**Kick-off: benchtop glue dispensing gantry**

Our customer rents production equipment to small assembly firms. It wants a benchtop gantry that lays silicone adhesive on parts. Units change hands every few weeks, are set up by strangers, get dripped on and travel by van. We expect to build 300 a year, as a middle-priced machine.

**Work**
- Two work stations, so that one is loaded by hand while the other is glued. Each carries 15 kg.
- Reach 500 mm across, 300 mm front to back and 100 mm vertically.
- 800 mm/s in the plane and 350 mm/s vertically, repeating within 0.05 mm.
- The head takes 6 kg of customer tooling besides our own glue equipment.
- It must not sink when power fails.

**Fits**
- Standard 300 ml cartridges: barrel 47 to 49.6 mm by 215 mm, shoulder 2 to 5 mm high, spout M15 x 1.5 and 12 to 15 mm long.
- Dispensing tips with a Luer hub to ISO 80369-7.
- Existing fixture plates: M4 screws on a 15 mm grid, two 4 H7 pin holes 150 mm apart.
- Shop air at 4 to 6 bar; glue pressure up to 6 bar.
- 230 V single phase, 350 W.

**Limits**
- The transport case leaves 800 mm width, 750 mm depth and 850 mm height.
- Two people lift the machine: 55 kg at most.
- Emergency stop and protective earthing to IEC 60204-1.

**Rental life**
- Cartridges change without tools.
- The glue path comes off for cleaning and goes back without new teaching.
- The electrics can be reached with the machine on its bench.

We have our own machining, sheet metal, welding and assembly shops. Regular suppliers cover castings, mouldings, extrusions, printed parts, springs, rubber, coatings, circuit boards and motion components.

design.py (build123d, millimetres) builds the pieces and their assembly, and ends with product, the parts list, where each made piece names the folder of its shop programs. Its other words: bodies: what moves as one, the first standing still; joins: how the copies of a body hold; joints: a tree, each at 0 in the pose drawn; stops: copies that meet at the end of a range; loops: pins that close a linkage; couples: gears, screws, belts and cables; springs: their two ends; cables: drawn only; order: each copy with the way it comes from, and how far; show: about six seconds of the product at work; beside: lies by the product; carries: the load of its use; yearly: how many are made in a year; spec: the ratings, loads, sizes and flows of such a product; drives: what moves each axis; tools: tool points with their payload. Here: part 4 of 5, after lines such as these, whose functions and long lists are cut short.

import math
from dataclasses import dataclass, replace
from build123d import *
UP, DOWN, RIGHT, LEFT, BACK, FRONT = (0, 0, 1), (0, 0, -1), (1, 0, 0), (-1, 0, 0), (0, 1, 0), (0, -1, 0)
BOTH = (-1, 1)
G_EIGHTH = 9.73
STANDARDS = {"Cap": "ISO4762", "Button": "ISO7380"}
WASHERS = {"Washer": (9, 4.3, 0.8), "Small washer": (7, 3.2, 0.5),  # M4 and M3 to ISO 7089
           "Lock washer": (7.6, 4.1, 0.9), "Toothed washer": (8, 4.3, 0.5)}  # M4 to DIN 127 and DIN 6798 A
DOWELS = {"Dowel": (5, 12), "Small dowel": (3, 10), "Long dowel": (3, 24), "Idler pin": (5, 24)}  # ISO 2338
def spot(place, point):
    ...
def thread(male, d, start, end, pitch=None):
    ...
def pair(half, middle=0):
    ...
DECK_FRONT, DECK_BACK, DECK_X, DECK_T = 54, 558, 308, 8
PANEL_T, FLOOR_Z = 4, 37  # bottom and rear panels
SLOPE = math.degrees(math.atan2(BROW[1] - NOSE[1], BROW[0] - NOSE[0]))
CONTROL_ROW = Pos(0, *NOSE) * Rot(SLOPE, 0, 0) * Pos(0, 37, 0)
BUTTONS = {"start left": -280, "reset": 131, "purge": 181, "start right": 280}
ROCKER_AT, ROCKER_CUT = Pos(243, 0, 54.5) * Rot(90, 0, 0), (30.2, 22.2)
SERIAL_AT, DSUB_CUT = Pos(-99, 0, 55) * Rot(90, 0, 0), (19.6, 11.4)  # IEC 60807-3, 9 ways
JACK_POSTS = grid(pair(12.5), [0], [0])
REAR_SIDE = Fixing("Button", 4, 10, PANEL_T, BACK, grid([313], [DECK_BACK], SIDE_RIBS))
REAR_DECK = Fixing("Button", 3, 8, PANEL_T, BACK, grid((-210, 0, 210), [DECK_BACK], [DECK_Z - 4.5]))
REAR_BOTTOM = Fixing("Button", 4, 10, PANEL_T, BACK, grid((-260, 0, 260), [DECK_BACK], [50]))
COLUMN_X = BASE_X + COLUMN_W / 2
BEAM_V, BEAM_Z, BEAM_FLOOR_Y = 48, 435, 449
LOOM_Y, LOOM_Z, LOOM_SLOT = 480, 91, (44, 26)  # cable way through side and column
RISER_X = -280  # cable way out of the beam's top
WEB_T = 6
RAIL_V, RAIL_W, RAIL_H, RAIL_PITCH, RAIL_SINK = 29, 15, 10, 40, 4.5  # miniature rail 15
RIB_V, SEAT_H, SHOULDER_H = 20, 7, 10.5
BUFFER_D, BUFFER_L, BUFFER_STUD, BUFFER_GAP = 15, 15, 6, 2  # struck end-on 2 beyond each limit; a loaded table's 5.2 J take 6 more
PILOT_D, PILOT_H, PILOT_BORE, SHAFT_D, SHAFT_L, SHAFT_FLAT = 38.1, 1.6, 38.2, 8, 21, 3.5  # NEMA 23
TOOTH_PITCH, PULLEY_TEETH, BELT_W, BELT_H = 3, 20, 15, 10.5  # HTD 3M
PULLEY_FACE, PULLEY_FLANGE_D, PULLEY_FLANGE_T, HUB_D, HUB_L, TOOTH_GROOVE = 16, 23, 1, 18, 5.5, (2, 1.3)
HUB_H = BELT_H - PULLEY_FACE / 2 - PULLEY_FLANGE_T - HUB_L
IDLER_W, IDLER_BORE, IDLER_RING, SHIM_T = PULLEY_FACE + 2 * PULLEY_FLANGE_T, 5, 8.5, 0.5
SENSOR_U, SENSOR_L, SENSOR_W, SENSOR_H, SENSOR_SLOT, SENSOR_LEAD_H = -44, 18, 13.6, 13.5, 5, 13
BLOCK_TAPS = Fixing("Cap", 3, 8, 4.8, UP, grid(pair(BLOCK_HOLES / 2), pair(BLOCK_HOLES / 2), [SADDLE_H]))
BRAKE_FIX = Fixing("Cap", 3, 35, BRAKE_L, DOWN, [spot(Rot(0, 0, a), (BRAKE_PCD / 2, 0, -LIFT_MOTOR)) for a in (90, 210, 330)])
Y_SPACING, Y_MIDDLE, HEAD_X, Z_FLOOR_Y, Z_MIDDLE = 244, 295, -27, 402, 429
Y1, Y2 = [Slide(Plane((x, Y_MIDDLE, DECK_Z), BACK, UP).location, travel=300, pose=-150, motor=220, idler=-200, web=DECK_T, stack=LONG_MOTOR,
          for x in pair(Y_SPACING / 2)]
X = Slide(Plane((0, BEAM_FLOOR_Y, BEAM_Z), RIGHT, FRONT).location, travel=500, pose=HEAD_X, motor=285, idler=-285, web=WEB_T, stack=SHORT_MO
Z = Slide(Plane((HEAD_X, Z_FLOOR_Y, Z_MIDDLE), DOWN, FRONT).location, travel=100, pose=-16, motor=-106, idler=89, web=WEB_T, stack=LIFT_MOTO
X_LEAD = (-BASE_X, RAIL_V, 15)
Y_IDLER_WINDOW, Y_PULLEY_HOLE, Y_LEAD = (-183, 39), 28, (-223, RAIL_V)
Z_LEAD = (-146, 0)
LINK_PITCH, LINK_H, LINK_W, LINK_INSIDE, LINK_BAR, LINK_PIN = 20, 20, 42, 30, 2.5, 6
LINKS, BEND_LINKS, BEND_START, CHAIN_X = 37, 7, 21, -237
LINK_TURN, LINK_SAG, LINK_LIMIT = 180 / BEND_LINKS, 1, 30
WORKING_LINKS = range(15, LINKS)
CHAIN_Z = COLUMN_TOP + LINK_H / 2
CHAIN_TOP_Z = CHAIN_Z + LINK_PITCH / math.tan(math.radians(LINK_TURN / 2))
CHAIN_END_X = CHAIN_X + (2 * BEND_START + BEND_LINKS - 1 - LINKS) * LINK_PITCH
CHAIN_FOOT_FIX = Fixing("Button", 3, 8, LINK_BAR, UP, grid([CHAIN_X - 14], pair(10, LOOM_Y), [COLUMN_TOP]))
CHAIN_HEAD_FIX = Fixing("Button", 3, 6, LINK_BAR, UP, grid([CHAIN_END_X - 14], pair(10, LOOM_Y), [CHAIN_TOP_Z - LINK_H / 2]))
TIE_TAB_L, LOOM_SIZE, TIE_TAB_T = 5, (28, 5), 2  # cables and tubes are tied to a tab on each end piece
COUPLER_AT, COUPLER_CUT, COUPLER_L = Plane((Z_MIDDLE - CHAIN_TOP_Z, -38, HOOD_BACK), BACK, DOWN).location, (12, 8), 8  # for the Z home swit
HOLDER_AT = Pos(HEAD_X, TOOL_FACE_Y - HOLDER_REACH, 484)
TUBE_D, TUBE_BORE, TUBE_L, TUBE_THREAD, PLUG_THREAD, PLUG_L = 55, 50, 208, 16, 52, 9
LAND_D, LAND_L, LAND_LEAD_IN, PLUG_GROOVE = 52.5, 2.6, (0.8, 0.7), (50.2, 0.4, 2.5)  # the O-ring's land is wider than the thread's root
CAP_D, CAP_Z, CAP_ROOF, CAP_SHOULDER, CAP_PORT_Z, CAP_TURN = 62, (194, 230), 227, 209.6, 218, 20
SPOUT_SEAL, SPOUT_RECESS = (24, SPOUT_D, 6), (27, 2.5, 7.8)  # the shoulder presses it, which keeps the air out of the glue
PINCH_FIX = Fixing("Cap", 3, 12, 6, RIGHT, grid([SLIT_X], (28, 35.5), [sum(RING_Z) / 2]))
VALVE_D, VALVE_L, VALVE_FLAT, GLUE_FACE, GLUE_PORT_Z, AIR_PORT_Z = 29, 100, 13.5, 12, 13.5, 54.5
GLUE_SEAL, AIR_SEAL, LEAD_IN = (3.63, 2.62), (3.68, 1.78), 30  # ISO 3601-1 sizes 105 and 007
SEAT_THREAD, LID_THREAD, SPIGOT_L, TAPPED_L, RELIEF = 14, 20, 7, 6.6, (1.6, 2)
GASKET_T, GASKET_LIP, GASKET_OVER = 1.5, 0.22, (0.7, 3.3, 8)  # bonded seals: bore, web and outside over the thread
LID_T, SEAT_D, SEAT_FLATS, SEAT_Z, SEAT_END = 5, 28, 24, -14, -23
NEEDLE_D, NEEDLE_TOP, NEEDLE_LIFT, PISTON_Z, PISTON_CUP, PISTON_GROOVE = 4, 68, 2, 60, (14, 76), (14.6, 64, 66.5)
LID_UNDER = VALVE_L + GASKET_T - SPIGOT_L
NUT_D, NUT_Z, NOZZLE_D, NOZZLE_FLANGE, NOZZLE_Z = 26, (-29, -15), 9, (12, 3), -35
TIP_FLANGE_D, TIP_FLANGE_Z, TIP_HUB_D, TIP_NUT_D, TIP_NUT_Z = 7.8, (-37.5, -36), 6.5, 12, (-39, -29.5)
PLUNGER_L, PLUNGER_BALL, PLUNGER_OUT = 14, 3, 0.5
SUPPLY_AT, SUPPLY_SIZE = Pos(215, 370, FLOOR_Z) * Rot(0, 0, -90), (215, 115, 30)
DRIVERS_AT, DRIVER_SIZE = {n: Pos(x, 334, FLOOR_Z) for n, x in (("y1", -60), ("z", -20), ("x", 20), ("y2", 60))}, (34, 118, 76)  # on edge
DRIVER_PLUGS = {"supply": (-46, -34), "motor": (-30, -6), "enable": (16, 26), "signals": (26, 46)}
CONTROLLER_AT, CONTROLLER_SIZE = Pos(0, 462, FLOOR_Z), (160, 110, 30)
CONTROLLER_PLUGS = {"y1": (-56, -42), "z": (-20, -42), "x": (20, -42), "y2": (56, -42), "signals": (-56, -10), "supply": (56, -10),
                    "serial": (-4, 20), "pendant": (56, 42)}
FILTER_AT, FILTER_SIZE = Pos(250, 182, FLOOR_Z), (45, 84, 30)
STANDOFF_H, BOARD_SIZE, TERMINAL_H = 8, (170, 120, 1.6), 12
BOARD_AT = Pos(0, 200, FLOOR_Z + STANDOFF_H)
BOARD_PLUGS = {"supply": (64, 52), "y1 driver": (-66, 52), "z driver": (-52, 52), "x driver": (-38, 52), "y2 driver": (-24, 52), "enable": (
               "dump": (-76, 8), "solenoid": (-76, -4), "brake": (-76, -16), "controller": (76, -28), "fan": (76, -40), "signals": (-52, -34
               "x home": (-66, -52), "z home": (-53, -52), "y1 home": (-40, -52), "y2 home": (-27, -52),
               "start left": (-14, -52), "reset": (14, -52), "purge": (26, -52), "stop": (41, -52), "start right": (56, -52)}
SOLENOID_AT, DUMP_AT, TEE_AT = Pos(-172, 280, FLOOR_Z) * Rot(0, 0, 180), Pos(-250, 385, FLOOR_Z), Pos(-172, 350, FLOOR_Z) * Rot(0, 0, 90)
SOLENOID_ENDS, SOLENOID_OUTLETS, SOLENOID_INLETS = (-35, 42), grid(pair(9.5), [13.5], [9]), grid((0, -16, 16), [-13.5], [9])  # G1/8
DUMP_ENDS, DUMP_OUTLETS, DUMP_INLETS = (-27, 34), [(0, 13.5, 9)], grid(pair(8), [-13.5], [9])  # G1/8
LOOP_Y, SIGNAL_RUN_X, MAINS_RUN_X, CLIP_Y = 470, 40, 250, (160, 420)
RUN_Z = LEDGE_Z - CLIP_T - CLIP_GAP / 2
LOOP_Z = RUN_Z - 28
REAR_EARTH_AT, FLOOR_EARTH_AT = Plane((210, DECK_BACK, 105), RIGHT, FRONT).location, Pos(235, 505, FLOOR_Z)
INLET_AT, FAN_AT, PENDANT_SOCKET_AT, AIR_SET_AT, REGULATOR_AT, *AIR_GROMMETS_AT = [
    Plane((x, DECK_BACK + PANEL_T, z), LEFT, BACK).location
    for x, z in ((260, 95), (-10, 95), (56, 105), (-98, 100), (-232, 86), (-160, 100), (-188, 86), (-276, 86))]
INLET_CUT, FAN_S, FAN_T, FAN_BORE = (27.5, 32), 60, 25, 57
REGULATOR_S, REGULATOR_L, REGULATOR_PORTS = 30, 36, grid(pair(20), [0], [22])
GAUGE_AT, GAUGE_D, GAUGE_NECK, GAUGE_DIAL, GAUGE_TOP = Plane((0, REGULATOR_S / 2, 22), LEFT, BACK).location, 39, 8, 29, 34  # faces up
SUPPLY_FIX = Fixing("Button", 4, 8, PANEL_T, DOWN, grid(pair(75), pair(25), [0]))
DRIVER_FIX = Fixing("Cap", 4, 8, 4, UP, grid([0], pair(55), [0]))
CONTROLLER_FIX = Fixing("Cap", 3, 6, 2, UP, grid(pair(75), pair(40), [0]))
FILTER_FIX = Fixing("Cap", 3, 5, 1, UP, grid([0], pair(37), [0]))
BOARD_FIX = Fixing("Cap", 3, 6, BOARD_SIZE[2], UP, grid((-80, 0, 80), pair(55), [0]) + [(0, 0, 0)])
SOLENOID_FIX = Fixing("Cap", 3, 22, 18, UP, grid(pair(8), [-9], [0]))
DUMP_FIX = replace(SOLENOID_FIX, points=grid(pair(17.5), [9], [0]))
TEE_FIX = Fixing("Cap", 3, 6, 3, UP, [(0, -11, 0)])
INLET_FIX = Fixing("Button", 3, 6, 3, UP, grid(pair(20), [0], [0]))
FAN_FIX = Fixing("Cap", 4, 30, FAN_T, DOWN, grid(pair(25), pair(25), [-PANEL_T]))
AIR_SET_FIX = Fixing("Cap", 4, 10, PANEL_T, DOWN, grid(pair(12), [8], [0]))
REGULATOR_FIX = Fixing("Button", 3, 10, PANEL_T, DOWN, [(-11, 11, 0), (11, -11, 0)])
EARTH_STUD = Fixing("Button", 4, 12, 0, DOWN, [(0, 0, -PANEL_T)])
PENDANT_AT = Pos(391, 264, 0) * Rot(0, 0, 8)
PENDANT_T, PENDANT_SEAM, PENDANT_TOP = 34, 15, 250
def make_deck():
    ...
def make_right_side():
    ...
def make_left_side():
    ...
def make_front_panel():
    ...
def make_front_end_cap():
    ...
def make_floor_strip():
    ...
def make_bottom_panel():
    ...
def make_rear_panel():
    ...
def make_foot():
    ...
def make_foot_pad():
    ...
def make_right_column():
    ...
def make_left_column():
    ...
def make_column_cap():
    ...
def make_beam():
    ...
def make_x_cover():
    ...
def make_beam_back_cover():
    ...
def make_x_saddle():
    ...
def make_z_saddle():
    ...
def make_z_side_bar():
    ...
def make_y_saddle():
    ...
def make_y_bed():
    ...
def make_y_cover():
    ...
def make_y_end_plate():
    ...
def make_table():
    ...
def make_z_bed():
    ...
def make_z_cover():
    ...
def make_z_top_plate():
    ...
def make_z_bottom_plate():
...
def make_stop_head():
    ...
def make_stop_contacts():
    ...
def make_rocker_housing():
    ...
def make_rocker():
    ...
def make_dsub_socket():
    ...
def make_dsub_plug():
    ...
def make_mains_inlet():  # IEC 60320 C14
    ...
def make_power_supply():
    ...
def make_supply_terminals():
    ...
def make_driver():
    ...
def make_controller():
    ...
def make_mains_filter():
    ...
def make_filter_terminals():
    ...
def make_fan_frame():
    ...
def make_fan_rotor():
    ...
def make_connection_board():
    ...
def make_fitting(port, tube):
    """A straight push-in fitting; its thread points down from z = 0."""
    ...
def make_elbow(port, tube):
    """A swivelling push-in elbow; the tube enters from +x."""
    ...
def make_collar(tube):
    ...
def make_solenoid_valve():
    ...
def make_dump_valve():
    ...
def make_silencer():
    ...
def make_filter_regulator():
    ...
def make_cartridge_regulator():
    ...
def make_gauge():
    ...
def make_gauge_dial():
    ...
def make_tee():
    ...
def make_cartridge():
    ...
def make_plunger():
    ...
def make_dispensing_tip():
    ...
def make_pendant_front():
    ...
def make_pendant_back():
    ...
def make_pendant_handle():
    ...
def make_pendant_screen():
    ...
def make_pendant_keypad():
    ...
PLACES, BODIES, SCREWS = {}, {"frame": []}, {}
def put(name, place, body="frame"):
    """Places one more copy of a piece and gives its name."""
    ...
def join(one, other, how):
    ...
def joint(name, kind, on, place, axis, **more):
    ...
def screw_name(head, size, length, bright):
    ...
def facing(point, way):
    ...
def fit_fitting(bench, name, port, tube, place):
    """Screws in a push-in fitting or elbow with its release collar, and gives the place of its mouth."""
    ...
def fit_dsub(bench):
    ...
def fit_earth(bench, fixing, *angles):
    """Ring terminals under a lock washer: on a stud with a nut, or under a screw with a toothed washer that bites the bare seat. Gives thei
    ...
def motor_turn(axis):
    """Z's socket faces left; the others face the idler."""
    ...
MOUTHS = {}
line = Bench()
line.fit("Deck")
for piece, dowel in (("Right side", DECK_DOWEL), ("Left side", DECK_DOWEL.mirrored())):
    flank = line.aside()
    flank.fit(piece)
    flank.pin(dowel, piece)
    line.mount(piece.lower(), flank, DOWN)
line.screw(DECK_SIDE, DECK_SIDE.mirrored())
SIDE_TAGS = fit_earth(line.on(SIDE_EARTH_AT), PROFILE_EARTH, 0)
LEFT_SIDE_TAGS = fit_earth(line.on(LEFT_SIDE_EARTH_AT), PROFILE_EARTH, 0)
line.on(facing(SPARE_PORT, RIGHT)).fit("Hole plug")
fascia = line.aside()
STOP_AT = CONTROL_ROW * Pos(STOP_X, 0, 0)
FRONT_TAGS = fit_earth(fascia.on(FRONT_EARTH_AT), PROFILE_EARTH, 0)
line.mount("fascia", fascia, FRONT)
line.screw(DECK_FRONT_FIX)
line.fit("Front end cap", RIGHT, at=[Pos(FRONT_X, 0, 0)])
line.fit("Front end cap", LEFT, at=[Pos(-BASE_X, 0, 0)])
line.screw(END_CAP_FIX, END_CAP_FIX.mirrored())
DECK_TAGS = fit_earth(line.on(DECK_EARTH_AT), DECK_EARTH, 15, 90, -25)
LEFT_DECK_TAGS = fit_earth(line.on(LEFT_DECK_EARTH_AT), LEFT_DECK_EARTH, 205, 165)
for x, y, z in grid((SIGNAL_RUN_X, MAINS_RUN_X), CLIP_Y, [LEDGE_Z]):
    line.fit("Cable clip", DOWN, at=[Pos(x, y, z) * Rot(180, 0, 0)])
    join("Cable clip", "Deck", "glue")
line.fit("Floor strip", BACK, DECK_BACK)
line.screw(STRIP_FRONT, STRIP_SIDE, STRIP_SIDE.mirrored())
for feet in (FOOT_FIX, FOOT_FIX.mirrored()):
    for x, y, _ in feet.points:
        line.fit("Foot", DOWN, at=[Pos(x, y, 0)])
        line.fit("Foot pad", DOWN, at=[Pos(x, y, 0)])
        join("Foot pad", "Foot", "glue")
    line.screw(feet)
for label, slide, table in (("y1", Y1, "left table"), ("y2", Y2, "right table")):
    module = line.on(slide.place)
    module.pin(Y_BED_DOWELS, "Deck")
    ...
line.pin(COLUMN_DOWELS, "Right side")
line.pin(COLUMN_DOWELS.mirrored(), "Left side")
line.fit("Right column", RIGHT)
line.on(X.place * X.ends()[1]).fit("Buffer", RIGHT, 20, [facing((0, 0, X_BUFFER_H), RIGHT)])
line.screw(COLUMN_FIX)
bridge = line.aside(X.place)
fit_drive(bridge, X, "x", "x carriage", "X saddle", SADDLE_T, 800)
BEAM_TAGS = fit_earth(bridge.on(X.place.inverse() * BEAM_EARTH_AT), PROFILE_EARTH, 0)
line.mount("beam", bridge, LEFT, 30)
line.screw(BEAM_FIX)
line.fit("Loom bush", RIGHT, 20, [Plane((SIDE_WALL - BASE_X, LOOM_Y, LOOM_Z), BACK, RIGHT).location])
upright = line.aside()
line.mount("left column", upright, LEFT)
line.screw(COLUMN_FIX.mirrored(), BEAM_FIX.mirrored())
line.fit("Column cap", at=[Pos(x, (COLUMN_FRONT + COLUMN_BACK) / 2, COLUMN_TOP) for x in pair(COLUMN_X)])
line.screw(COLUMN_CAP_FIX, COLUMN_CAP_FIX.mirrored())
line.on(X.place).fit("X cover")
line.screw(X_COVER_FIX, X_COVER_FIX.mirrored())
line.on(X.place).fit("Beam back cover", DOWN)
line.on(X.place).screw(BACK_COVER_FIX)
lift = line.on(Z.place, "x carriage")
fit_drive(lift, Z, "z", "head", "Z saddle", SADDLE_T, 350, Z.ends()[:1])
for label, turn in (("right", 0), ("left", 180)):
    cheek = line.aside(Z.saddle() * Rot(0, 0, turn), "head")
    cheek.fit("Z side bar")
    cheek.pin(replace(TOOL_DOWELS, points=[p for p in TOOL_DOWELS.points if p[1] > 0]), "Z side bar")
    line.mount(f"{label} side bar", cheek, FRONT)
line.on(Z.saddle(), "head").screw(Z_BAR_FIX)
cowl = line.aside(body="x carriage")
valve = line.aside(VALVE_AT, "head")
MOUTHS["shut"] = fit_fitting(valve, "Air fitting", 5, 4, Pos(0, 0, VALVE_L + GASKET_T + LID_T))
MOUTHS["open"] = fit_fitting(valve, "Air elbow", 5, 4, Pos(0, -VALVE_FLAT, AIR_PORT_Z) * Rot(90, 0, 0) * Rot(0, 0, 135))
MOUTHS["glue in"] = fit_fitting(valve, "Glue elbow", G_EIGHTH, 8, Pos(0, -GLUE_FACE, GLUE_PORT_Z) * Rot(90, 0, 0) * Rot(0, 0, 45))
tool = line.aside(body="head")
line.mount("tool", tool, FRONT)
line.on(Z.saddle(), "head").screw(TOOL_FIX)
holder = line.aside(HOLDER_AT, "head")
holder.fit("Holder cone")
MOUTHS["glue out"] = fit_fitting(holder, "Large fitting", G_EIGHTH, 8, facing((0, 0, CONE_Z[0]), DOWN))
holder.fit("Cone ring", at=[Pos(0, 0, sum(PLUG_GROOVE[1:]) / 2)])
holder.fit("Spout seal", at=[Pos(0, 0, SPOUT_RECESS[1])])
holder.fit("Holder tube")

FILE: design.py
holder.fit("Cartridge", UP, 240, along=[("Plunger", "head")])
holder.fit("Cap ring", at=[Pos(0, 0, (TUBE_L + CAP_SHOULDER) / 2)])
holder.on(Rot(0, 0, CAP_TURN)).fit("Holder cap")
MOUTHS["cartridge"] = fit_fitting(holder, "Air fitting", 5, 4, Rot(0, 0, CAP_TURN) * facing((0, CAP_D / 2 - 1, CAP_PORT_Z), BACK))
line.mount("holder", holder, UP, 180)
line.on(HOLDER_AT, "head").screw(PINCH_FIX)
join("Holder clamp", "Holder tube", "clamp")

# Drag chain
LINK_PLACES = chain_places()
LINK_BODIES = [f"link {k + 1}" if k in WORKING_LINKS else "frame" for k in range(LINKS)]
line.fit("Chain foot", at=[Pos(CHAIN_X - LINK_PITCH, LOOM_Y, CHAIN_Z)])
line.screw(CHAIN_FOOT_FIX)
line.on(body="x carriage").fit("Chain head", at=LINK_PLACES[-1:])
line.on(body="x carriage").screw(CHAIN_HEAD_FIX)
for place, body in zip(LINK_PLACES, LINK_BODIES):
    line.steps.append({"put": [put("Chain link", place, body)], "in_place": "opened"})
for end, x, z, body in (("Chain foot", CHAIN_X, CHAIN_Z, "frame"), ("Chain head", CHAIN_END_X, CHAIN_TOP_Z, "x carriage")):
    line.steps.append({"put": [put("Cable tie", Pos(x - LINK_PITCH - TIE_TAB_L / 2, LOOM_Y, z), body)], "in_place": "tied"})
    join("Cable tie", end, "tie")
for k in WORKING_LINKS:
    sag = 0 if k == WORKING_LINKS[0] else LINK_SAG  # the first lies on the beam
    joint(LINK_BODIES[k], "hinge", LINK_BODIES[k - 1], LINK_PLACES[k], FRONT, range=[end - chain_angles()[k] for end in (-sag, LINK_LIMIT)], limp=True)

# Bottom panel with the electrics. For service the rear panel's screws into sides and deck come out, and both panels slide out backward while the machine stands.
tray = line.aside()
tray.fit("Bottom panel")
for piece, place, fixing in [("Power supply", SUPPLY_AT, SUPPLY_FIX), *[("Stepper driver", place, DRIVER_FIX) for place in DRIVERS_AT.values()],
                             ("Motion controller", CONTROLLER_AT, CONTROLLER_FIX), ("Mains filter", FILTER_AT, FILTER_FIX), ("Air tee", TEE_AT, TEE_FIX)]:
    terminals = {"Power supply": "Supply terminals", "Mains filter": "Filter terminals"}.get(piece)
    tray.on(place).fit(piece, along=[(terminals, "frame")] if terminals else [])
    tray.on(place).screw(fixing)
tray.on(BOARD_AT).fit("Standoff", at=[Pos(x, y, -STANDOFF_H) for x, y, _ in BOARD_FIX.points])
tray.on(BOARD_AT).fit("Connection board")
tray.on(BOARD_AT).screw(BOARD_FIX)
for piece, place, fixing, outlets, (inlet, *exhausts) in (("Solenoid valve", SOLENOID_AT, SOLENOID_FIX, SOLENOID_OUTLETS, SOLENOID_INLETS),
                                                          ("Dump valve", DUMP_AT, DUMP_FIX, DUMP_OUTLETS, DUMP_INLETS)):
    pilot = tray.aside(place)
    pilot.fit(piece)
    MOUTHS[piece, "P"] = fit_fitting(pilot, "Port fitting", G_EIGHTH, 4, facing(inlet, FRONT))
    for label, point in zip("AB", outlets[::-1]):
        MOUTHS[piece, label] = fit_fitting(pilot, "Port fitting", G_EIGHTH, 4, facing(point, BACK))
    pilot.fit("Silencer", FRONT, 10, [facing(point, FRONT) for point in exhausts])
    tray.mount(piece.lower(), pilot, UP)
    tray.on(place).screw(fixing, washer="Small washer")
FLOOR_TAGS = fit_earth(tray.on(FLOOR_EARTH_AT), EARTH_STUD, 90, 0)
line.mount("tray", tray, BACK, DECK_BACK)

# Rear panel
rear = line.aside()
rear.fit("Rear panel")
rear.on(INLET_AT).fit("Mains inlet")
rear.on(INLET_AT).screw(INLET_FIX)
rear.on(FAN_AT).fit("Fan frame", DOWN, along=[("Fan rotor", "fan")])
rear.on(FAN_AT).screw(FAN_FIX, washer="Washer")
joint("fan", "hinge", "frame", FAN_AT * Pos(0, 0, -FAN_T / 2), UP)
fit_dsub(rear.on(PENDANT_SOCKET_AT))
REAR_TAGS = fit_earth(rear.on(REAR_EARTH_AT), EARTH_STUD, 0, -90, 180)
air_set = rear.aside(AIR_SET_AT)
air_set.fit("Filter regulator")
fit_fitting(air_set, "Large fitting", G_EIGHTH, 8, facing((-20, 0, 20), LEFT))
MOUTHS["air"] = fit_fitting(air_set, "Port fitting", G_EIGHTH, 4, facing((20, 0, 20), RIGHT))
rear.mount("air set", air_set, BACK)
rear.on(AIR_SET_AT).screw(AIR_SET_FIX)
for place in AIR_GROMMETS_AT:
    rear.on(place * Pos(0, 0, -PANEL_T)).fit("Panel grommet", UP, 10)
    join("Panel grommet", "Rear panel", "snap")
glue_set = rear.aside(REGULATOR_AT)
glue_set.fit("Cartridge regulator")
glue_set.on(GAUGE_AT).fit("Gauge", UP, 15, along=[("Gauge dial", "frame")])
rear.mount("cartridge regulator", glue_set, BACK)
rear.on(REGULATOR_AT).screw(REGULATOR_FIX)
line.mount("rear", rear, BACK)
line.screw(REAR_SIDE, REAR_SIDE.mirrored(), REAR_DECK, REAR_BOTTOM)
line.on(PENDANT_SOCKET_AT).fit("Pendant plug")
PENDANT = ("Pendant front", "Pendant back", "Pendant handle", "Pendant screen", "Pendant keypad")
line.step([put(piece, PENDANT_AT) for piece in PENDANT], RIGHT, 60)


# ---- Cables and tubes
def cable(d, finish, *corners, radius=None):
    """A cable through corners, each rounded to 3.5 diameters. A body's name among them holds for the corners after it."""
    body, points = "frame", []
    for corner in corners:
        if isinstance(corner, str):
            body = corner
        else:
            points.append((body, Vector(corner)))
    ways = [(b - a).normalized() for (_, a), (_, b) in zip(points, points[1:])]
    through = [[points[0][0], points[0][1], ways[0]]]
    for (body, point), before, after in zip(points[1:], ways, ways[1:]):
        setback = (radius or 3.5 * d) * math.tan(math.radians(before.get_angle(after)) / 2)
        through += [[body, point - before * setback, before], [body, point + after * setback, after]] if setback > 0.5 else [[body, point, after]]
    through.append([points[-1][0], points[-1][1], ways[-1]])
    return {"d": d, "finish": finish, "through": [[body, [round(v, 2) for v in point], [round(v, 4) for v in way]] for body, point, way in through]}


def arch(start, end, z):
    """Up from one terminal, square across at height z, and down to another."""
    (a, b, _), (c, d, _) = start, end
    return [start, (a, b, z), *([(a, d, z)] if min(abs(a - c), abs(b - d)) > 45 else []), (c, d, z), end]


def out_of(place, length):
    return [spot(place, (0, 0, 0)), spot(place, (0, 0, length))]


def tag_lead(tag, length):
    return [spot(tag, (18, 0, 2.3)), spot(tag, (18 + length, 0, 2.3))]


def plug(name, height=0):
    return spot(BOARD_AT, (*BOARD_PLUGS[name], BOARD_SIZE[2] + height))


def port(name):
    return spot(CONTROLLER_AT, (*CONTROLLER_PLUGS[name], CONTROLLER_SIZE[2]))


def driver(name, terminal):
    return spot(DRIVERS_AT[name], (0, sum(DRIVER_PLUGS[terminal]) / 2, DRIVER_SIZE[2]))


def supply(terminal):
    return spot(SUPPLY_AT, (SUPPLY_SIZE[0] / 2 - 9, 9.5 * (4 - terminal), 18))


def above(point, z):
    return point[0], point[1], z


def up_the_chain(lane):
    """From inside the base up the left column, through the beam and the drag chain, to the Z hood."""
    y, x = LOOM_Y + lane, -COLUMN_X - 2
    links = [item for k in range(WORKING_LINKS[0] - 1, LINKS) for item in (LINK_BODIES[k], spot(LINK_PLACES[k], (0, lane, 0)))]
    return [(x, y, LOOM_Z), (x, y, BEAM_Z), (RISER_X, y, BEAM_Z), (RISER_X, y, CHAIN_Z), *links, "x carriage"]


def service_loop(x, y, z):
    """Up to the deck, back through the clips, and down into the run that comes forward again."""
    return [(x, y, z), (x, y, RUN_Z), (x, LOOP_Y, RUN_Z), (x, LOOP_Y, LOOP_Z)]


def signal_loop(name, y, z):
    """A front lead's lane in the service loop, as far as the connection board."""
    x = SIGNAL_RUN_X + 4 * (FRONT_LEADS.index(name) - (len(FRONT_LEADS) - 1) / 2)
    return [*service_loop(x, y, z), (x, BOARD_AT.position.Y + 35, LOOP_Z)]


def control_lead(name, place, depth, z, y):
    """From the back of a control on the slope, down to height z, across at y, and round the service loop to its plug."""
    start = spot(place, (0, 0, -depth))
    knee = spot(place, (0, 0, -depth - (start[2] - z) / math.cos(math.radians(SLOPE))))
    return cable(4, GREY, start, knee, (knee[0], y, z), *signal_loop(name, y, z), above(plug(name), LOOP_Z), plug(name))


def from_driver(name, y):
    terminal = driver(name, "motor")
    return [terminal, above(terminal, 133), (terminal[0], y, 133)]


def motor_plug(axis, length):
    """The way into a motor's socket, from length before it."""
    return out_of(axis.place * axis.at_motor() * motor_turn(axis) * motor_socket(axis) * Pos(0, 0, 1), length)[::-1]


def switch_lead(axis):
    return spot(axis.place * axis.at_home(), (SENSOR_U - SENSOR_L, RAIL_V, SENSOR_LEAD_H))


def y_leads(name, axis):
    drop, home = spot(axis.place, (*Y_LEAD, SENSOR_LEAD_H)), f"{name} home"
    return [cable(3, GREY, switch_lead(axis), drop, above(drop, 118), *signal_loop(home, drop[1], 118), above(plug(home), LOOP_Z), plug(home)),
            cable(5, BLACK, *from_driver(name, 400), *motor_plug(axis, 35))]


def to_the_loom(name, x, y):
    """From a plug of the board, back along x beside the drivers, to turn left at y."""
    return [plug(name), above(plug(name), LOOM_Z), (x, plug(name)[1] + 25, LOOM_Z), (x, y, LOOM_Z)]


def through_rear(grommet, z, x):
    """From z behind the rear panel, through a grommet, and down to the bottom panel at x."""
    return [spot(grommet, (0, 0, z)), spot(grommet, (0, 0, -28)), (x, 500, TUBE_Z)]


def air_loop(x, y, lane):
    """Up from the bottom panel, back to the left column, and on to the Z hood."""
    return [(x, y, TUBE_Z), (x, y, LOOM_Z - 6), (x, LOOM_Y + lane, LOOM_Z - 6), *up_the_chain(lane)]


def pilot_tube(label, lane):
    mouth, (x, y, _) = out_of(MOUTHS["Solenoid valve", label], 22)
    return [mouth, *air_loop(x, y, lane)]


def mains_leads(hand, finish):
    """Live or neutral: inlet to rocker, rocker to filter, filter to supply."""
    inlet, (feed, switched) = spot(INLET_AT, (7 * hand, 3, -32)), [spot(ROCKER_AT, (x, 5.5 * hand, -26)) for x in (5, -5)]
    line_in, line_out = [spot(FILTER_AT, (-10 * hand, y, FILTER_SIZE[2])) for y in pair(22)]
    x, y, near = inlet[0], 128 - 4 * hand, switched[0] - 3 * hand
    return [cable(2.5, finish, feed, (feed[0], 60, feed[2]), *service_loop(x, y, feed[2]), (x, 230, LOOP_Z), (x, 230, inlet[2] - 2), (x, LOOP_Y, inlet[2]), inlet),
            cable(2.5, finish, switched, (switched[0], 60, feed[2]), *service_loop(near, y, feed[2]), (near, 210, LOOP_Z), above(line_in, LOOP_Z), line_in),
            cable(2.5, finish, *arch(line_out, supply((1 + hand) // 2), 85))]


BLACK, GREY, RED, BROWN, EARTH, CLEAR = "black rubber", "grey plastic", "red plastic", "brown plastic", "green plastic", "#dfe5ea plastic"
FRONT_LEADS = ["serial", "y1 home", "y2 home", "start left", "reset", "purge", "stop", "start right"]
TUBE_Z = FLOOR_Z + 9
X_BUSH = spot(X.place, X_LEAD)
BRAKE_LEAD = spot(Z.place * Z.at_motor() * brake_socket(), (0, 0, 1))
COUPLER = Z.place * COUPLER_AT
ENABLES = [driver(name, "enable") for name in DRIVERS_AT]

CABLES = [
    *mains_leads(-1, BROWN), *mains_leads(1, "blue plastic"),
    # Earth: inlet to the rear stud; from there to bottom panel and supply, and to deck, front panel, both sides and beam
    cable(2.5, EARTH, spot(INLET_AT, (0, 7, -32)), spot(INLET_AT, (0, 7, -47)), spot(INLET_AT, (22, 10, -47)), *tag_lead(REAR_TAGS[0], 10)[::-1]),
    cable(2.5, EARTH, *tag_lead(REAR_TAGS[1], 12), (210, 540, 56), *tag_lead(FLOOR_TAGS[0], 17)[::-1]),
    cable(2.5, EARTH, tag_lead(FLOOR_TAGS[1], 0)[0], *arch(tag_lead(FLOOR_TAGS[1], 10)[1], supply(2), 78)),
    cable(2.5, EARTH, *tag_lead(REAR_TAGS[2], 20), (172, 230, 105), (172, 230, 124), above(tag_lead(DECK_TAGS[0], 34)[1], 124), *tag_lead(DECK_TAGS[0], 34)[::-1]),
    cable(2.5, EARTH, *tag_lead(DECK_TAGS[1], 347), above(tag_lead(DECK_TAGS[1], 347)[1], 70), *tag_lead(FRONT_TAGS[0], 14)[::-1]),
    cable(2.5, EARTH, *tag_lead(DECK_TAGS[2], 100), *tag_lead(SIDE_TAGS[0], 12)[::-1]),
    cable(2.5, EARTH, *tag_lead(LEFT_DECK_TAGS[0], 100), *tag_lead(LEFT_SIDE_TAGS[0], 12)[::-1]),
    cable(2.5, EARTH, *tag_lead(LEFT_DECK_TAGS[1], 100), (-290, LOOM_Y, LOOM_Z + 8), (-332, LOOM_Y, LOOM_Z + 8), (-332, LOOM_Y, BEAM_Z - 6), (-265, LOOM_Y, BEAM_Z - 6),
          *tag_lead(BEAM_TAGS[0], 12)[::-1]),
    # 36 V and 24 V
    *[cable(3, finish, supply(terminal), above(supply(terminal), 78), (160, y, 78), *[spot(Pos(offset, 0, 0), p) for p in (above(plug("supply"), 78), plug("supply", TERMINAL_H))])
      for finish, terminal, offset, y in ((RED, 7, -2.5, 272), (BLACK, 4, 2.5, 240))],
    *[cable(4.5, RED, *arch(plug(f"{name} driver"), driver(name, "supply"), 129)) for name in DRIVERS_AT],
    cable(4, RED, plug("controller"), above(plug("controller"), 90), (82, 230, 90), (82, 410, 90), above(port("supply"), 90), port("supply")),
    cable(4, GREY, plug("fan"), above(plug("fan"), 96), (86, 230, 96), (86, 430, 96), (80, 500, 76), spot(FAN_AT, (-80, -19, -14)), spot(FAN_AT, (-FAN_S / 2, -19, -14))),
    *[cable(4, GREY, *arch(spot(place, (ends[1] + 13, 24, SOLENOID_FIX.grip)), plug(name), 70))
      for name, place, ends in (("solenoid", SOLENOID_AT, SOLENOID_ENDS), ("dump", DUMP_AT, DUMP_ENDS))],
    # Signals
    *[cable(4, GREY, *arch(port(name), driver(name, "signals"), 127.5)) for name in DRIVERS_AT],
    cable(3, GREY, plug("enable"), above(plug("enable"), 108), above(ENABLES[0], 126), ENABLES[0]),
    *[cable(3, GREY, *arch(start, end, 126)) for start, end in zip(ENABLES, ENABLES[1:])],
    cable(5, GREY, plug("signals"), above(plug("signals"), 108), (-45, 240, 108), (-40, 420, 108), above(port("signals"), 108), port("signals")),
    cable(4, GREY, spot(SERIAL_AT, (0, 0, -8)), spot(SERIAL_AT, (0, 0, -50)), *signal_loop("serial", 50, SERIAL_AT.position.Z),
          (port("serial")[0], BOARD_AT.position.Y + 35, LOOP_Z), above(port("serial"), LOOP_Z), port("serial")),
    cable(4, GREY, spot(PENDANT_SOCKET_AT, (0, 0, -8)), above(port("pendant"), PENDANT_SOCKET_AT.position.Z), port("pendant")),
    cable(5, BLACK, spot(PENDANT_SOCKET_AT, (0, 0, 40)), spot(PENDANT_SOCKET_AT, (0, 0, 60)), (300, 620, 3), (338, 540, 3), spot(PENDANT_AT, (0, 110, 3)),
          spot(PENDANT_AT, (0, 60, 20)), spot(PENDANT_AT, (0, PENDANT_T, 20))),
    *[control_lead(name, CONTROL_ROW * Pos(x, 0, 0), 30, 94, 82 + 8 * k) for k, (name, x) in enumerate(BUTTONS.items())],
    control_lead("stop", STOP_AT, 47, 88, 114),
    # Motors, home switches and brake; all three leads of the Z unit unplug at its hood
    *y_leads("y1", Y1), *y_leads("y2", Y2),
    cable(5, BLACK, *from_driver("x", 476), (-190, 476, 133), (-280, 496, LOOM_Z + 2), (-COLUMN_X - 3, 496, LOOM_Z - 2), (-COLUMN_X - 3, 496, BEAM_Z - 5),
          (-200, 496, BEAM_Z - 5), *motor_plug(X, 50)),
    cable(3, GREY, *to_the_loom("x home", -90, 463), (-COLUMN_X - 2, 463, LOOM_Z), (-COLUMN_X - 2, 463, 210), (-COLUMN_X - 2, X_BUSH[1], 350),
          (-COLUMN_X - 2, *X_BUSH[1:]), switch_lead(X)),
    cable(5, BLACK, *from_driver("z", LOOM_Y - 11.5), (-190, LOOM_Y - 11.5, 133), (-280, LOOM_Y - 11.5, LOOM_Z), *up_the_chain(-11.5),
          (HEAD_X - 62, LOOM_Y - 11.5, CHAIN_TOP_Z), *motor_plug(Z, 33)),
    cable(3, RED, *to_the_loom("brake", -82, LOOM_Y - 3.5), *up_the_chain(-3.5), (HEAD_X - 52, LOOM_Y - 3.5, CHAIN_TOP_Z), (HEAD_X - 52, *BRAKE_LEAD[1:]), BRAKE_LEAD),
    cable(3, GREY, *to_the_loom("z home", -86, LOOM_Y - 7), *up_the_chain(-7), spot(COUPLER, (0, 0, 19)), spot(COUPLER, (0, 0, 1))),
    cable(3, GREY, "x carriage", spot(COUPLER, (0, 0, -1)), spot(COUPLER, (0, 0, -24)),
          *[spot(Z.place, p) for p in ((*Z_LEAD, -28), (*Z_LEAD, SENSOR_LEAD_H), (Z_LEAD[0], RAIL_V, SENSOR_LEAD_H))], switch_lead(Z)),
    # Air: filter regulator to tee; tee to solenoid, and by the dump valve to the cartridge regulator; then three tubes to the head
    cable(4, CLEAR, MOUTHS["air"].position, *through_rear(AIR_GROMMETS_AT[0], 20, TEE_AT.position.X), spot(TEE_AT, (18, 0, 9))),
    cable(4, CLEAR, spot(TEE_AT, (-18, 0, 9)), MOUTHS["Solenoid valve", "P"].position),
    cable(4, CLEAR, *arch(spot(TEE_AT, (0, 0, 27)), out_of(MOUTHS["Dump valve", "P"], 20)[1], 79), MOUTHS["Dump valve", "P"].position),
    cable(4, CLEAR, spot(REGULATOR_AT, REGULATOR_PORTS[0]), *through_rear(AIR_GROMMETS_AT[1], 22, -188), *out_of(MOUTHS["Dump valve", "A"], 25)[::-1]),
    cable(4, CLEAR, spot(REGULATOR_AT, REGULATOR_PORTS[1]), *through_rear(AIR_GROMMETS_AT[2], 22, -288), *air_loop(-288, 230, 10),
          (HEAD_X - 45, LOOM_Y + 10, CHAIN_TOP_Z), (HEAD_X - 45, LOOM_Y + 10, 680), "head", *out_of(MOUTHS["cartridge"], 40)[::-1]),
    cable(4, CLEAR, *pilot_tube("B", 5.5), (HEAD_X - 78, LOOM_Y + 5.5, CHAIN_TOP_Z), (HEAD_X - 72, 410, 616), (HEAD_X - 46, 335, 616),
          "head", (HEAD_X - 44, 320, 498), *out_of(MOUTHS["shut"], 14)[::-1]),
    cable(4, CLEAR, *pilot_tube("A", 1), (HEAD_X - 72, LOOM_Y + 1, CHAIN_TOP_Z), (HEAD_X - 66, 410, 622), (HEAD_X - 53, 332, 622),
          "head", (HEAD_X - 48, 324, 498), (HEAD_X - 54, 285, 450), *out_of(MOUTHS["open"], 12)[::-1]),
    # Glue hose
    cable(8, "white plastic", "head", *out_of(MOUTHS["glue out"], 36), *out_of(MOUTHS["glue in"], 18)[::-1]),
]


def goto(seconds, x=None, **joints):
    if x is not None:
        shift = x - X.pose
        joints |= {"x": shift} | {LINK_BODIES[k]: round(chain_angles(shift)[k] - chain_angles()[k], 3) for k in WORKING_LINKS}
    return {"move": joints, "seconds": seconds, "steady": x is not None}


def traverse(start, end, speed):
    stride = int(math.copysign(2 * LINK_PITCH, end - start))
    return [goto(round(abs(stride) / speed, 3), X.pose + shift) for shift in range(start + stride, end + stride, stride)]


def bead(table, start, end):
    return [goto(0.7, **{table: 190}), goto(0.5, z=64), goto(0.05, needle=NEEDLE_LIFT), *traverse(start, end, 300), goto(0.4, **{table: 85}),
            *traverse(end, start, 300), goto(0.4, **{table: 190}), goto(0.05, needle=0), goto(0.5, z=-14), goto(0.5, **{table: 0})]


SHOW = [*traverse(0, -120, 400), *bead("y1", -120, 0), *traverse(-120, 240, 500), *bead("y2", 240, 120), *traverse(240, 0, 500), goto(0.2, z=0)]


def copies(name, piece):
    return [place * piece for place in PLACES[name]]


def screws(head, size, length, bright=False):
    return copies(screw_name(head, size, length, bright), make_screw(head, size, length))


if __name__ == "__main__":
    assembly = Compound(children=[
        *copies("Deck", make_deck()),  # Deck
        *copies("Right side", make_right_side()),  # Right side
        *copies("Left side", make_left_side()),  # Left side
        *copies("Hole plug", make_hole_plug()),  # Hole plug
        *copies("Front panel", make_front_panel()),  # Front panel
        *copies("Button body", make_button_body()),  # Button body
        *copies("Button", make_button()),  # Button
        *copies("Button nut", make_nut(19, 22, 3)),  # Button nut

        *copies("Stop body", make_stop_body()),  # Stop body
        *copies("Stop head", make_stop_head()),  # Stop head
        *copies("Stop nut", make_ring(29, 22, 6)),  # Stop nut
        *copies("Stop contacts", make_stop_contacts()),  # Stop contacts
        *copies("Rocker housing", make_rocker_housing()),  # Rocker housing
        *copies("Rocker", make_rocker()),  # Rocker
        *copies("D sub socket", make_dsub_socket()),  # D sub socket
        *copies("Jack post", make_standoff(4.8, 5, 5)),  # Jack post
        *copies("Front end cap", make_front_end_cap()),  # Front end cap
        *copies("Ring terminal", make_ring_terminal()),  # Ring terminal
        *copies("Cable clip", make_cable_clip()),  # Cable clip
        *copies("Floor strip", make_floor_strip()),  # Floor strip
        *copies("Y bed", make_y_bed()),  # Y bed
        *copies("Y rail", make_rail(Y1)),  # Y rail
        *copies("Ball block", make_ball_block()),  # Ball block
        *copies("End stop", make_end_stop()),  # End stop
        *copies("Buffer", make_buffer()),  # Buffer
        *copies("Home switch", make_home_switch()),  # Home switch
        *copies("Y motor", make_motor(Y1)),  # Y motor
        *copies("Y motor shaft", make_motor_shaft(Y1.stack)),  # Y motor shaft
        *copies("Pulley", make_pulley()),  # Pulley
        *copies("Idler fork", make_idler_fork()),  # Idler fork
        *copies("Y belt", make_belt(Y1)),  # Y belt
        *copies("Shim", make_ring(8, IDLER_BORE, SHIM_T)),  # Shim
        *copies("Idler inner ring", make_ring(IDLER_RING, IDLER_BORE, IDLER_W)),  # Idler inner ring
        *copies("Idler pulley", make_idler_pulley()),  # Idler pulley
        *copies("Idler pin", make_pin(*DOWELS["Idler pin"])),  # Idler pin
        *copies("Belt clamp", make_belt_clamp()),  # Belt clamp
        *copies("Clamp plate", make_clamp_plate()),  # Clamp plate
        *copies("Tension anchor", make_tension_anchor()),  # Tension anchor
        *copies("Y saddle", make_y_saddle()),  # Y saddle
        *copies("Home flag", make_home_flag()),  # Home flag
        *copies("Y cover", make_y_cover()),  # Y cover
        *copies("Y end plate", make_y_end_plate()),  # Y end plate
        *copies("Table", make_table()),  # Table
        *copies("Dowel", make_pin(*DOWELS["Dowel"])),  # Dowel
        *copies("Small dowel", make_pin(*DOWELS["Small dowel"])),  # Small dowel
        *copies("Long dowel", make_pin(*DOWELS["Long dowel"])),  # Long dowel
        *copies("Right column", make_right_column()),  # Right column
        *copies("Beam", make_beam()),  # Beam
        *copies("X rail", make_rail(X)),  # X rail
        *copies("X motor", make_motor(X)),  # X motor
        *copies("X motor shaft", make_motor_shaft(X.stack)),  # X motor shaft
        *copies("X belt", make_belt(X)),  # X belt
        *copies("X saddle", make_x_saddle()),  # X saddle
        *copies("Left column", make_left_column()),  # Left column
        *copies("Column cap", make_column_cap()),  # Column cap
        *copies("X cover", make_x_cover()),  # X cover
        *copies("Beam back cover", make_beam_back_cover()),  # Beam back cover
        *copies("Z bed", make_z_bed()),  # Z bed
        *copies("Z rail", make_rail(Z)),  # Z rail
        *copies("Z motor", make_motor(Z)),  # Z motor
        *copies("Z motor shaft", make_motor_shaft(Z.stack, tail=15)),  # Z motor shaft
        *copies("Brake", make_brake()),  # Brake
        *copies("Brake disc", make_brake_disc()),  # Brake disc
        *copies("Z belt", make_belt(Z)),  # Z belt
        *copies("Z saddle", make_z_saddle()),  # Z saddle
        *copies("Z side bar", make_z_side_bar()),  # Z side bar
        *copies("Z top plate", make_z_top_plate()),  # Z top plate
        *copies("Z bottom plate", make_z_bottom_plate()),  # Z bottom plate
        *copies("Z cover", make_z_cover()),  # Z cover
        *copies("Z hood", make_z_hood()),  # Z hood
        *copies("Clinch nut", make_clinch_nut()),  # Clinch nut
        *copies("Long cable bush", make_cable_bush(SEAT_H + DECK_T)),  # Long cable bush
        *copies("Short cable bush", make_cable_bush(WEB_T)),  # Short cable bush
        *copies("Loom bush", make_loom_bush()),  # Loom bush
        *copies("Sensor coupler", make_coupler()),  # Sensor coupler
        *copies("Valve body", make_valve_body()),  # Valve body
        *copies("Rod seal", make_o_ring(*GLUE_SEAL)),  # Rod seal
        *copies("Upper rod seal", make_o_ring(*AIR_SEAL)),  # Upper rod seal
        *copies("Needle guide", make_needle_guide()),  # Needle guide
        *copies("Seat seal ring", make_seal_ring(SEAT_THREAD)),  # Seat seal ring
        *copies("Seat seal lip", make_seal_lip(SEAT_THREAD)),  # Seat seal lip
        *copies("Valve seat", make_valve_seat()),  # Valve seat
        *copies("Valve piston", make_valve_piston()),  # Valve piston
        *copies("Piston ring", make_o_ring(14, 2)),  # Piston ring
        *copies("Valve needle", make_valve_needle()),  # Valve needle
        *copies("Valve spring", make_valve_spring()),  # Valve spring
        *copies("Lid seal ring", make_seal_ring(LID_THREAD)),  # Lid seal ring
        *copies("Lid seal lip", make_seal_lip(LID_THREAD)),  # Lid seal lip
        *copies("Valve lid", make_valve_lid()),  # Valve lid
        *copies("Nozzle", make_nozzle()),  # Nozzle
        *copies("Nozzle nut", make_nozzle_nut()),  # Nozzle nut
        *copies("Dispensing tip", make_dispensing_tip()),  # Dispensing tip
        *copies("Tip nut", make_tip_nut()),  # Tip nut
        *copies("Air fitting", make_fitting(5, 4)),  # Air fitting
        *copies("Air fitting collar", make_collar(4)),  # Air fitting collar
        *copies("Air elbow", make_elbow(5, 4)),  # Air elbow
        *copies("Air elbow collar", make_collar(4)),  # Air elbow collar
        *copies("Glue elbow", make_elbow(G_EIGHTH, 8)),  # Glue elbow
        *copies("Glue elbow collar", make_collar(8)),  # Glue elbow collar
        *copies("Valve arm", make_valve_arm()),  # Valve arm
        *copies("Tool plate", make_tool_plate()),  # Tool plate
        *copies("Ball plunger", make_ball_plunger()),  # Ball plunger
        *copies("Holder clamp", make_holder_clamp()),  # Holder clamp
        *copies("Valve angle", make_valve_angle()),  # Valve angle
        *copies("Holder cone", make_holder_cone()),  # Holder cone
        *copies("Large fitting", make_fitting(G_EIGHTH, 8)),  # Large fitting
        *copies("Large fitting collar", make_collar(8)),  # Large fitting collar
        *copies("Cone ring", make_o_ring(50, 1.5)),  # Cone ring
        *copies("Spout seal", make_ring(*SPOUT_SEAL)),  # Spout seal
        *copies("Holder tube", make_holder_tube()),  # Holder tube
        *copies("Cartridge", make_cartridge()),  # Cartridge
        *copies("Plunger", make_plunger()),  # Plunger
        *copies("Cap ring", make_o_ring(50, 2)),  # Cap ring
        *copies("Holder cap", make_holder_cap()),  # Holder cap
        *copies("Chain foot", make_chain_foot()),  # Chain foot
        *copies("Chain link", make_chain_link()),  # Chain link
        *copies("Chain head", make_chain_head()),  # Chain head
        *copies("Cable tie", make_cable_tie()),  # Cable tie
        *copies("Bottom panel", make_bottom_panel()),  # Bottom panel
        *copies("Foot", make_foot()),  # Foot
        *copies("Foot pad", make_foot_pad()),  # Foot pad
        *copies("Power supply", make_power_supply()),  # Power supply
        *copies("Stepper driver", make_driver()),  # Stepper driver
        *copies("Motion controller", make_controller()),  # Motion controller
        *copies("Supply terminals", make_supply_terminals()),  # Supply terminals
        *copies("Filter terminals", make_filter_terminals()),  # Filter terminals
        *copies("Mains filter", make_mains_filter()),  # Mains filter
        *copies("Air tee", make_tee()),  # Air tee
        *copies("Standoff", make_standoff(5.5, STANDOFF_H, PANEL_T)),  # Standoff
        *copies("Connection board", make_connection_board()),  # Connection board
        *copies("Solenoid valve", make_solenoid_valve()),  # Solenoid valve
        *copies("Dump valve", make_dump_valve()),  # Dump valve
        *copies("Port fitting", make_fitting(G_EIGHTH, 4)),  # Port fitting
        *copies("Port fitting collar", make_collar(4)),  # Port fitting collar
        *copies("Silencer", make_silencer()),  # Silencer
        *copies("Nut", make_nut(4, 7, 3.2)),  # Nut
        *copies("Rear panel", make_rear_panel()),  # Rear panel
        *copies("Mains inlet", make_mains_inlet()),  # Mains inlet
        *copies("Fan frame", make_fan_frame()),  # Fan frame
        *copies("Fan rotor", make_fan_rotor()),  # Fan rotor
        *copies("Filter regulator", make_filter_regulator()),  # Filter regulator
        *copies("Panel grommet", make_grommet(PANEL_T)),  # Panel grommet
        *copies("Cartridge regulator", make_cartridge_regulator()),  # Cartridge regulator
        *copies("Gauge", make_gauge()),  # Gauge
        *copies("Gauge dial", make_gauge_dial()),  # Gauge dial
        *copies("Pendant plug", make_dsub_plug()),  # Pendant plug
        *copies("Pendant front", make_pendant_front()),  # Pendant front
        *copies("Pendant back", make_pendant_back()),  # Pendant back
        *copies("Pendant handle", make_pendant_handle()),  # Pendant handle
        *copies("Pendant screen", make_pendant_screen()),  # Pendant screen
        *copies("Pendant keypad", make_pendant_keypad()),  # Pendant keypad
        *screws("Button", 3, 6),  # Button screw M3x6
        *screws("Button", 3, 8),  # Button screw M3x8
        *screws("Button", 3, 10),  # Button screw M3x10
        *screws("Button", 3, 12),  # Button screw M3x12
        *screws("Button", 4, 8),  # Button screw M4x8
        *screws("Button", 4, 10),  # Button screw M4x10
        *screws("Button", 4, 12),  # Button screw M4x12
        *screws("Cap", 3, 5),  # Cap screw M3x5
        *screws("Cap", 3, 6),  # Cap screw M3x6
        *screws("Cap", 3, 8),  # Cap screw M3x8
        *screws("Cap", 3, 10),  # Cap screw M3x10
        *screws("Cap", 3, 12),  # Cap screw M3x12
        *screws("Cap", 3, 16),  # Cap screw M3x16
        *screws("Cap", 3, 20),  # Cap screw M3x20
        *screws("Cap", 3, 22),  # Cap screw M3x22
        *screws("Cap", 3, 35),  # Cap screw M3x35
        *screws("Cap", 4, 8),  # Cap screw M4x8
        *screws("Cap", 4, 10),  # Cap screw M4x10
        *screws("Cap", 4, 12),  # Cap screw M4x12
        *screws("Cap", 4, 16),  # Cap screw M4x16
        *screws("Cap", 4, 30),  # Cap screw M4x30
        *screws("Cap", 5, 12),  # Cap screw M5x12
        *screws("Cap", 5, 16),  # Cap screw M5x16
        *screws("Cap", 6, 16),  # Cap screw M6x16
        *screws("Button", 3, 10, bright=True),  # Button screw M3x10 zinc
        *screws("Cap", 4, 12, bright=True),  # Cap screw M4x12 zinc
        *copies("Set screw M3x5", make_set_screw(5)),  # Set screw M3x5
        *copies("Set screw M3x8", make_set_screw(8)),  # Set screw M3x8
        *copies("Washer", make_ring(*WASHERS["Washer"])),  # Washer
        *copies("Small washer", make_ring(*WASHERS["Small washer"])),  # Small washer
        *copies("Toothed washer", make_toothed_washer()),  # Toothed washer
        *copies("Lock washer", make_ring(*WASHERS["Lock washer"])),  # Lock washer
    ])


def made(material, finish, *names):
    return {name: {"folder": name.lower().replace(" ", "_"), "material": material, "finish": finish} | ({"threads": THREADS[name]} if name in THREADS else {}) for name in names}


def bought(name, material, finish, grams, threads=(), **more):
    return {"bought": name, "material": material, "finish": finish, "grams": grams, **({"threads": list(threads)} if threads else {}), **more}


def push_in(piece, name, finish, grams, port, stud):
    return {piece: bought(name, "brass", finish, grams, [thread(True, port, 0, -stud)]), piece + " collar": bought(name, "pom", "#2b3f8f plastic", 0.3)}


def valve_ports(points):
    return [thread(False, G_EIGHTH, (x, y, z), (x, y - math.copysign(8, y), z)) for x, y, z in points]


def bonded_seal(piece, name, grams):
    return {piece + " ring": bought(name, "zinc steel", "zinc steel", grams), piece + " lip": bought(name, "rubber NBR", "black rubber", 0.15)}


PROFILE, PLATE, SHEET = "aluminium 6063-T6", "aluminium 6061-T6", "aluminium 5052-H32"
SILVER, BLACK_ANODISED = "aluminium", "#0c0d12 anodised"
GUIDE = "profile rail and carriage miniature 15, long, cut to length, 6.37 kN"
X_STEPPER = "hybrid stepper motor NEMA 23, 56 long, long flat, 1.2 N m, 36 V 2.8 A"
Y_STEPPER = "hybrid stepper motor NEMA 23, 76 long, long flat, 1.9 N m, 36 V 4.2 A"
Z_STEPPER = "hybrid stepper motor NEMA 23, 82 long, double shaft, 2.4 N m, 36 V 4.2 A"
IDLER = "flanged toothed idler pulley HTD 3M, 20 teeth, 15 mm belt, on two ball bearings, bore 5"
GAUGE = "regulator manometer, dial 40, 0 to 10 bar, G1/8 behind"
BRAKE = "permanent-magnet power-off brake, housed, 4 N m, 24 V 12 W, D bore 8, 56 x 31"
CHAIN = "drag chain 15 x 30, pitch 20, radius 38, with end pieces"
PUSH_BUTTON = "stainless push button 19 mm, momentary, one NO contact, 5 A"
STOP_BUTTON = "emergency stop button 22 mm, 32 mm low head, twist release, 2 NC"
ROCKER = "lit rocker switch 33 x 25, cut-out 30.2 x 22.2, 2-pole, 16 A, 230 V"
FILTER = "mains filter 250 V 6 A, insulated terminals"
SUPPLY = "switching power supply 230 V to 36 V, 350 W, 9.7 A, with barrier terminals"
FAN = "cooling fan 60 x 25, 24 V 2 W"
CARTRIDGE = "silicone adhesive cartridge 300 ml"
TEACH_PENDANT = "teach pendant with colour screen and 31 keys, 24 V 3 W"
THREADS = {
    "Holder tube": [thread(False, PLUG_THREAD, LAND_L, PLUG_L + 1), thread(True, TUBE_D, TUBE_L, TUBE_L - TUBE_THREAD)],
    "Holder cap": [thread(False, TUBE_D, CAP_Z[0], CAP_SHOULDER - 3)],
    "Holder cone": [thread(True, PLUG_THREAD, PLUG_L, PLUG_GROOVE[2])],
    "Valve body": [thread(False, SEAT_THREAD, 0, TAPPED_L), thread(False, LID_THREAD, VALVE_L, VALVE_L - TAPPED_L)],
    "Valve lid": [thread(True, LID_THREAD, LID_UNDER, LID_UNDER + SPIGOT_L - 2)],
    "Valve seat": [thread(True, SEAT_THREAD, SPIGOT_L - GASKET_T, 2 - GASKET_T), thread(True, SEAT_THREAD, SEAT_END, SEAT_Z - 2)],
    "Nozzle nut": [thread(False, SEAT_THREAD, NUT_Z[1], SEAT_END - 1.3)],
    "Nozzle": [thread(True, NOZZLE_D, NOZZLE_Z, NUT_Z[0])],
    "Tip nut": [thread(False, NOZZLE_D, TIP_NUT_Z[1], TIP_FLANGE_Z[1])],
    "Valve needle": [thread(True, NEEDLE_D, NEEDLE_TOP, PISTON_Z)],
    "Valve piston": [thread(False, NEEDLE_D, PISTON_Z, NEEDLE_TOP + 1)],
}

product = {
    "name": "Benchtop glue dispensing gantry, twin table",
    "yearly": 300,
    "pieces": {
        **made(PROFILE, SILVER, "Left side", "Right side", "Front panel", "Left column", "Right column", "Beam", "X cover",
               "Y bed", "Y cover", "Y saddle", "Z bed", "Z cover"),
        **made(PLATE, SILVER, "Deck", "Table", "Y end plate", "X saddle", "Z saddle", "Z side bar", "Z top plate", "Z bottom plate", "Tool plate",
               "Idler fork", "Tension anchor", "End stop", "Belt clamp", "Clamp plate", "Holder cone", "Holder clamp", "Valve angle"),
        **made(PLATE, "polished aluminium", "Foot"),
        **made(PLATE, BLACK_ANODISED, "Holder tube", "Holder cap", "Valve body", "Valve lid", "Valve arm", "Nozzle nut"),
        **made(SHEET, SILVER, "Column cap", "Beam back cover", "Z hood", "Floor strip", "Bottom panel", "Rear panel"),
        **made(SHEET, "#454a52 paint", "Front end cap"),
        **made("steel DC01", "zinc steel", "Home flag"),
        **made("stainless steel 303", "stainless steel", "Valve seat", "Nozzle", "Tip nut"),
        **made("stainless steel 420", "ground steel", "Valve needle"),
        **made("brass C360", "brass", "Valve piston", "Needle guide"),
        **made("stainless steel 304", "stainless steel", "Valve spring"),
        **made("rubber NBR", "black rubber", "Foot pad"),
        **made("FR4", "green plastic", "Connection board"),
        **{name: {"bought": f"{STANDARDS[head]} M{size}x{length}"} | ({"finish": "zinc steel"} if bright else {}) for name, (head, size, length, bright) in SCREWS.items()},
        **{f"Set screw M3x{length}": {"bought": f"ISO4026 M3x{length}"} for length in (5, 8)},
        "Nut": {"bought": "ISO4032 M4"},
        "Washer": {"bought": "ISO7089 M4"},
        "Small washer": {"bought": "ISO7089 M3"},
        "Toothed washer": bought("toothed lock washer M4, DIN 6798 A, pressed flat", "spring steel", "zinc steel", 0.1),
        "Lock washer": bought("spring lock washer M4, DIN 127 B, pressed flat", "spring steel", "zinc steel", 0.2),
        "Clinch nut": {"bought": "CLINCH M3"},
        **{name: {"bought": f"ISO2338 {d}x{length}"} for name, (d, length) in DOWELS.items()},
        "Idler inner ring": bought(IDLER, "bearing steel", "ground steel", 5),
        "Idler pulley": bought(IDLER, "aluminium 6061", "aluminium", 10),
        **{name: {"bought": f"ORING {bore}x{cord}"} for name, (bore, cord) in (("Rod seal", GLUE_SEAL), ("Upper rod seal", AIR_SEAL))},
        "Piston ring": {"bought": "ORING 14x2"},
        "Cone ring": {"bought": "ORING 50x1.5"},
        "Cap ring": {"bought": "ORING 50x2"},
        "Shim": bought("shim ring 5 x 8 x 0.5", "steel", "steel", 0.1),
        "Ball plunger": bought("ball plunger M5 x 14, hexagon socket, ball 3, 10 N at mid-stroke", "steel", "zinc steel", 1.5, [thread(True, 5, 0, -PLUNGER_L)]),
        **{f"{letter} rail": bought(GUIDE, "bearing steel", "ground steel", round(1.06 * axis.rail_length())) for letter, axis in zip("XYZ", (X, Y1, Z))},
        "Ball block": bought(GUIDE, "bearing steel", "ground steel", 92, BLOCK_TAPS.threads(4)),
        **{f"{letter} belt": bought(f"timing belt round-tooth 3 mm, 15 wide, endless, {length:.0f} long", "rubber", "black rubber", round(0.033 * length), flexible=True)
           for letter, axis in zip("XYZ", (X, Y1, Z)) for length in [2 * abs(axis.motor - axis.idler) + TOOTH_PITCH * PULLEY_TEETH]},
        "Pulley": bought("timing pulley HTD 3M, 20 teeth, 15 mm belt, bore 8", "aluminium 6061", "aluminium", 13,
                         [thread(False, 3, *[Vector(way) * d / 2 + (0, 0, HUB_H + HUB_L / 2) for d in (SHAFT_D, HUB_D)]) for way in (RIGHT, BACK)]),
        "X motor": bought(X_STEPPER, "laminated steel", "black paint", 670),
        "X motor shaft": bought(X_STEPPER, "stainless steel 303", "ground steel", 30),
        "Y motor": bought(Y_STEPPER, "laminated steel", "black paint", 1000),
        "Y motor shaft": bought(Y_STEPPER, "stainless steel 303", "ground steel", 38),
        "Z motor": bought(Z_STEPPER, "laminated steel", "black paint", 1130, BRAKE_FIX.threads(6)),
        "Z motor shaft": bought(Z_STEPPER, "stainless steel 303", "ground steel", 46),
        "Brake": bought(BRAKE, "mild steel S235", "zinc steel", 370),
        "Brake disc": bought(BRAKE, "mild steel S235", "steel", 50),
        "Buffer": bought("polyurethane rubber buffer 15 x 15, 85 Shore A, 6 J at 6 mm, stud M4 x 6", "rubber", "black rubber", 6, [thread(True, 4, 0, -BUFFER_STUD)]),
        "Home switch": bought("slotted optical sensor, 5 mm slot, 24 V, NPN, with lead", "pbt", "black plastic", 3),
        **{piece: bought(CHAIN, "pa6", "black plastic", 8) for piece in ("Chain link", "Chain foot", "Chain head")},
        "Button body": bought(PUSH_BUTTON, "stainless steel 304", "stainless steel", 21.6, [thread(True, 19, 0, -16, 1)]),
        "Button": bought(PUSH_BUTTON, "stainless steel 304", "stainless steel", 3.6),
        "Button nut": bought(PUSH_BUTTON, "nickel brass", "nickel", 4.2, [thread(False, 19, 0, 3, 1)]),
        "Stop body": bought(STOP_BUTTON, "pa6", "light grey plastic", 14, [thread(True, 22, -0.5, -15, 1.5)]),
        "Stop head": bought(STOP_BUTTON, "pa6", "#d3141c plastic", 9),
        "Stop nut": bought(STOP_BUTTON, "pa6", "grey plastic", 4, [thread(False, 22, 0, 6, 1.5)]),
        "Stop contacts": bought(STOP_BUTTON, "pa6", "grey plastic", 28),
        "Rocker housing": bought(ROCKER, "pa66", "black plastic", 12),
        "Rocker": bought(ROCKER, "pc", "#a01018 plastic", 4),
        "D sub socket": bought("D-sub socket, 9 ways, panel mounting", "pbt", "#27477f plastic", 7),
        "Jack post": bought("D-sub jack post M3 x 5", "brass", "nickel", 1, [thread(True, 3, 0, -5), thread(False, 3, 5, 1.25)]),
        "Pendant plug": bought("D-sub plug, 9 ways, moulded on the pendant's cable", "pvc", "black plastic", 20, [thread(True, 3, (x, y, 6), (x, y, 3)) for x, y, _ in JACK_POSTS]),
        "Standoff": bought("brass board standoff M3, 8 high, stud 4", "brass", "brass", 1.6, [thread(True, 3, 0, -PANEL_T), thread(False, 3, STANDOFF_H, 2)]),
        "Ring terminal": bought("earth ring terminal M4, tinned, 1.5 mm2", "copper", "tin", 0.8),
        "Hole plug": bought("hole plug 20 mm, flat head 24, panel 5", "pa6", "#9aa2ab plastic", 1.2),
        "Long cable bush": bought("slit rubber sleeve grommet 12 x 8 x 15", "rubber", "black rubber", 1.3),
        "Short cable bush": bought("slit rubber sleeve grommet 12 x 8 x 6", "rubber", "black rubber", 0.6),
        "Cable clip": bought("self-adhesive flat cable clip 50 x 16", "pa66", "light grey plastic", 3),
        "Cable tie": bought("nylon cable tie, 2.5 wide, trimmed", "pa66", "black plastic", 0.3),
        "Loom bush": bought("oblong rubber grommet 44 x 26", "rubber", "black rubber", 3),
        "Sensor coupler": bought("snap-in panel coupler, 3 ways, keyed, 2.5 mm pitch, 3 A", "pa66", "white plastic", 1),
        "Panel grommet": bought("rubber grommet 8 x 5 x 4", "rubber", "black rubber", 0.5),
        "Mains inlet": bought("IEC appliance inlet C14, 10 A, with fuse T4A, screwed, 6.3 mm tabs", "pa6", "black plastic", 18),
        "Mains filter": bought(FILTER, "steel", "nickel", 95),
        "Filter terminals": bought(FILTER, "pa66", "black plastic", 15),
        "Supply terminals": bought(SUPPLY, "pa66", "black plastic", 25),
        "Power supply": bought(SUPPLY, "aluminium", "aluminium", 735, SUPPLY_FIX.threads(5)),
        "Stepper driver": bought("microstepping driver 20 to 50 V, 5.6 A peak, 5 V step, direction and enable inputs, 118 x 76 x 34", "aluminium", "black paint", 280),
        "Motion controller": bought("four-axis dispensing motion controller 24 V, 100 kHz", "steel", "dark grey paint", 450),
        "Fan frame": bought(FAN, "pbt, glass-filled", "black plastic", 38),
        "Fan rotor": bought(FAN, "pbt, glass-filled", "dark grey plastic", 26),
        "Solenoid valve": bought("compact 5/2 air solenoid valve, G1/8, 24 V 3 W", "aluminium", "aluminium", 121, valve_ports(SOLENOID_OUTLETS + SOLENOID_INLETS)),
        "Dump valve": bought("compact 3/2 air solenoid valve, G1/8, 24 V 3 W, closed and venting at rest", "aluminium", "aluminium", 106, valve_ports(DUMP_OUTLETS + DUMP_INLETS)),
        "Silencer": bought("sintered exhaust silencer G1/8", "brass", "brass", 7, [thread(True, G_EIGHTH, 0, -6)]),
        "Filter regulator": bought("air filter regulator G1/8 with gauge, 10 bar", "aluminium", "dark grey paint", 190,
                                   [*AIR_SET_FIX.threads(8), *[thread(False, G_EIGHTH, (20 * hand, 0, 20), (12 * hand, 0, 20)) for hand in BOTH]]),
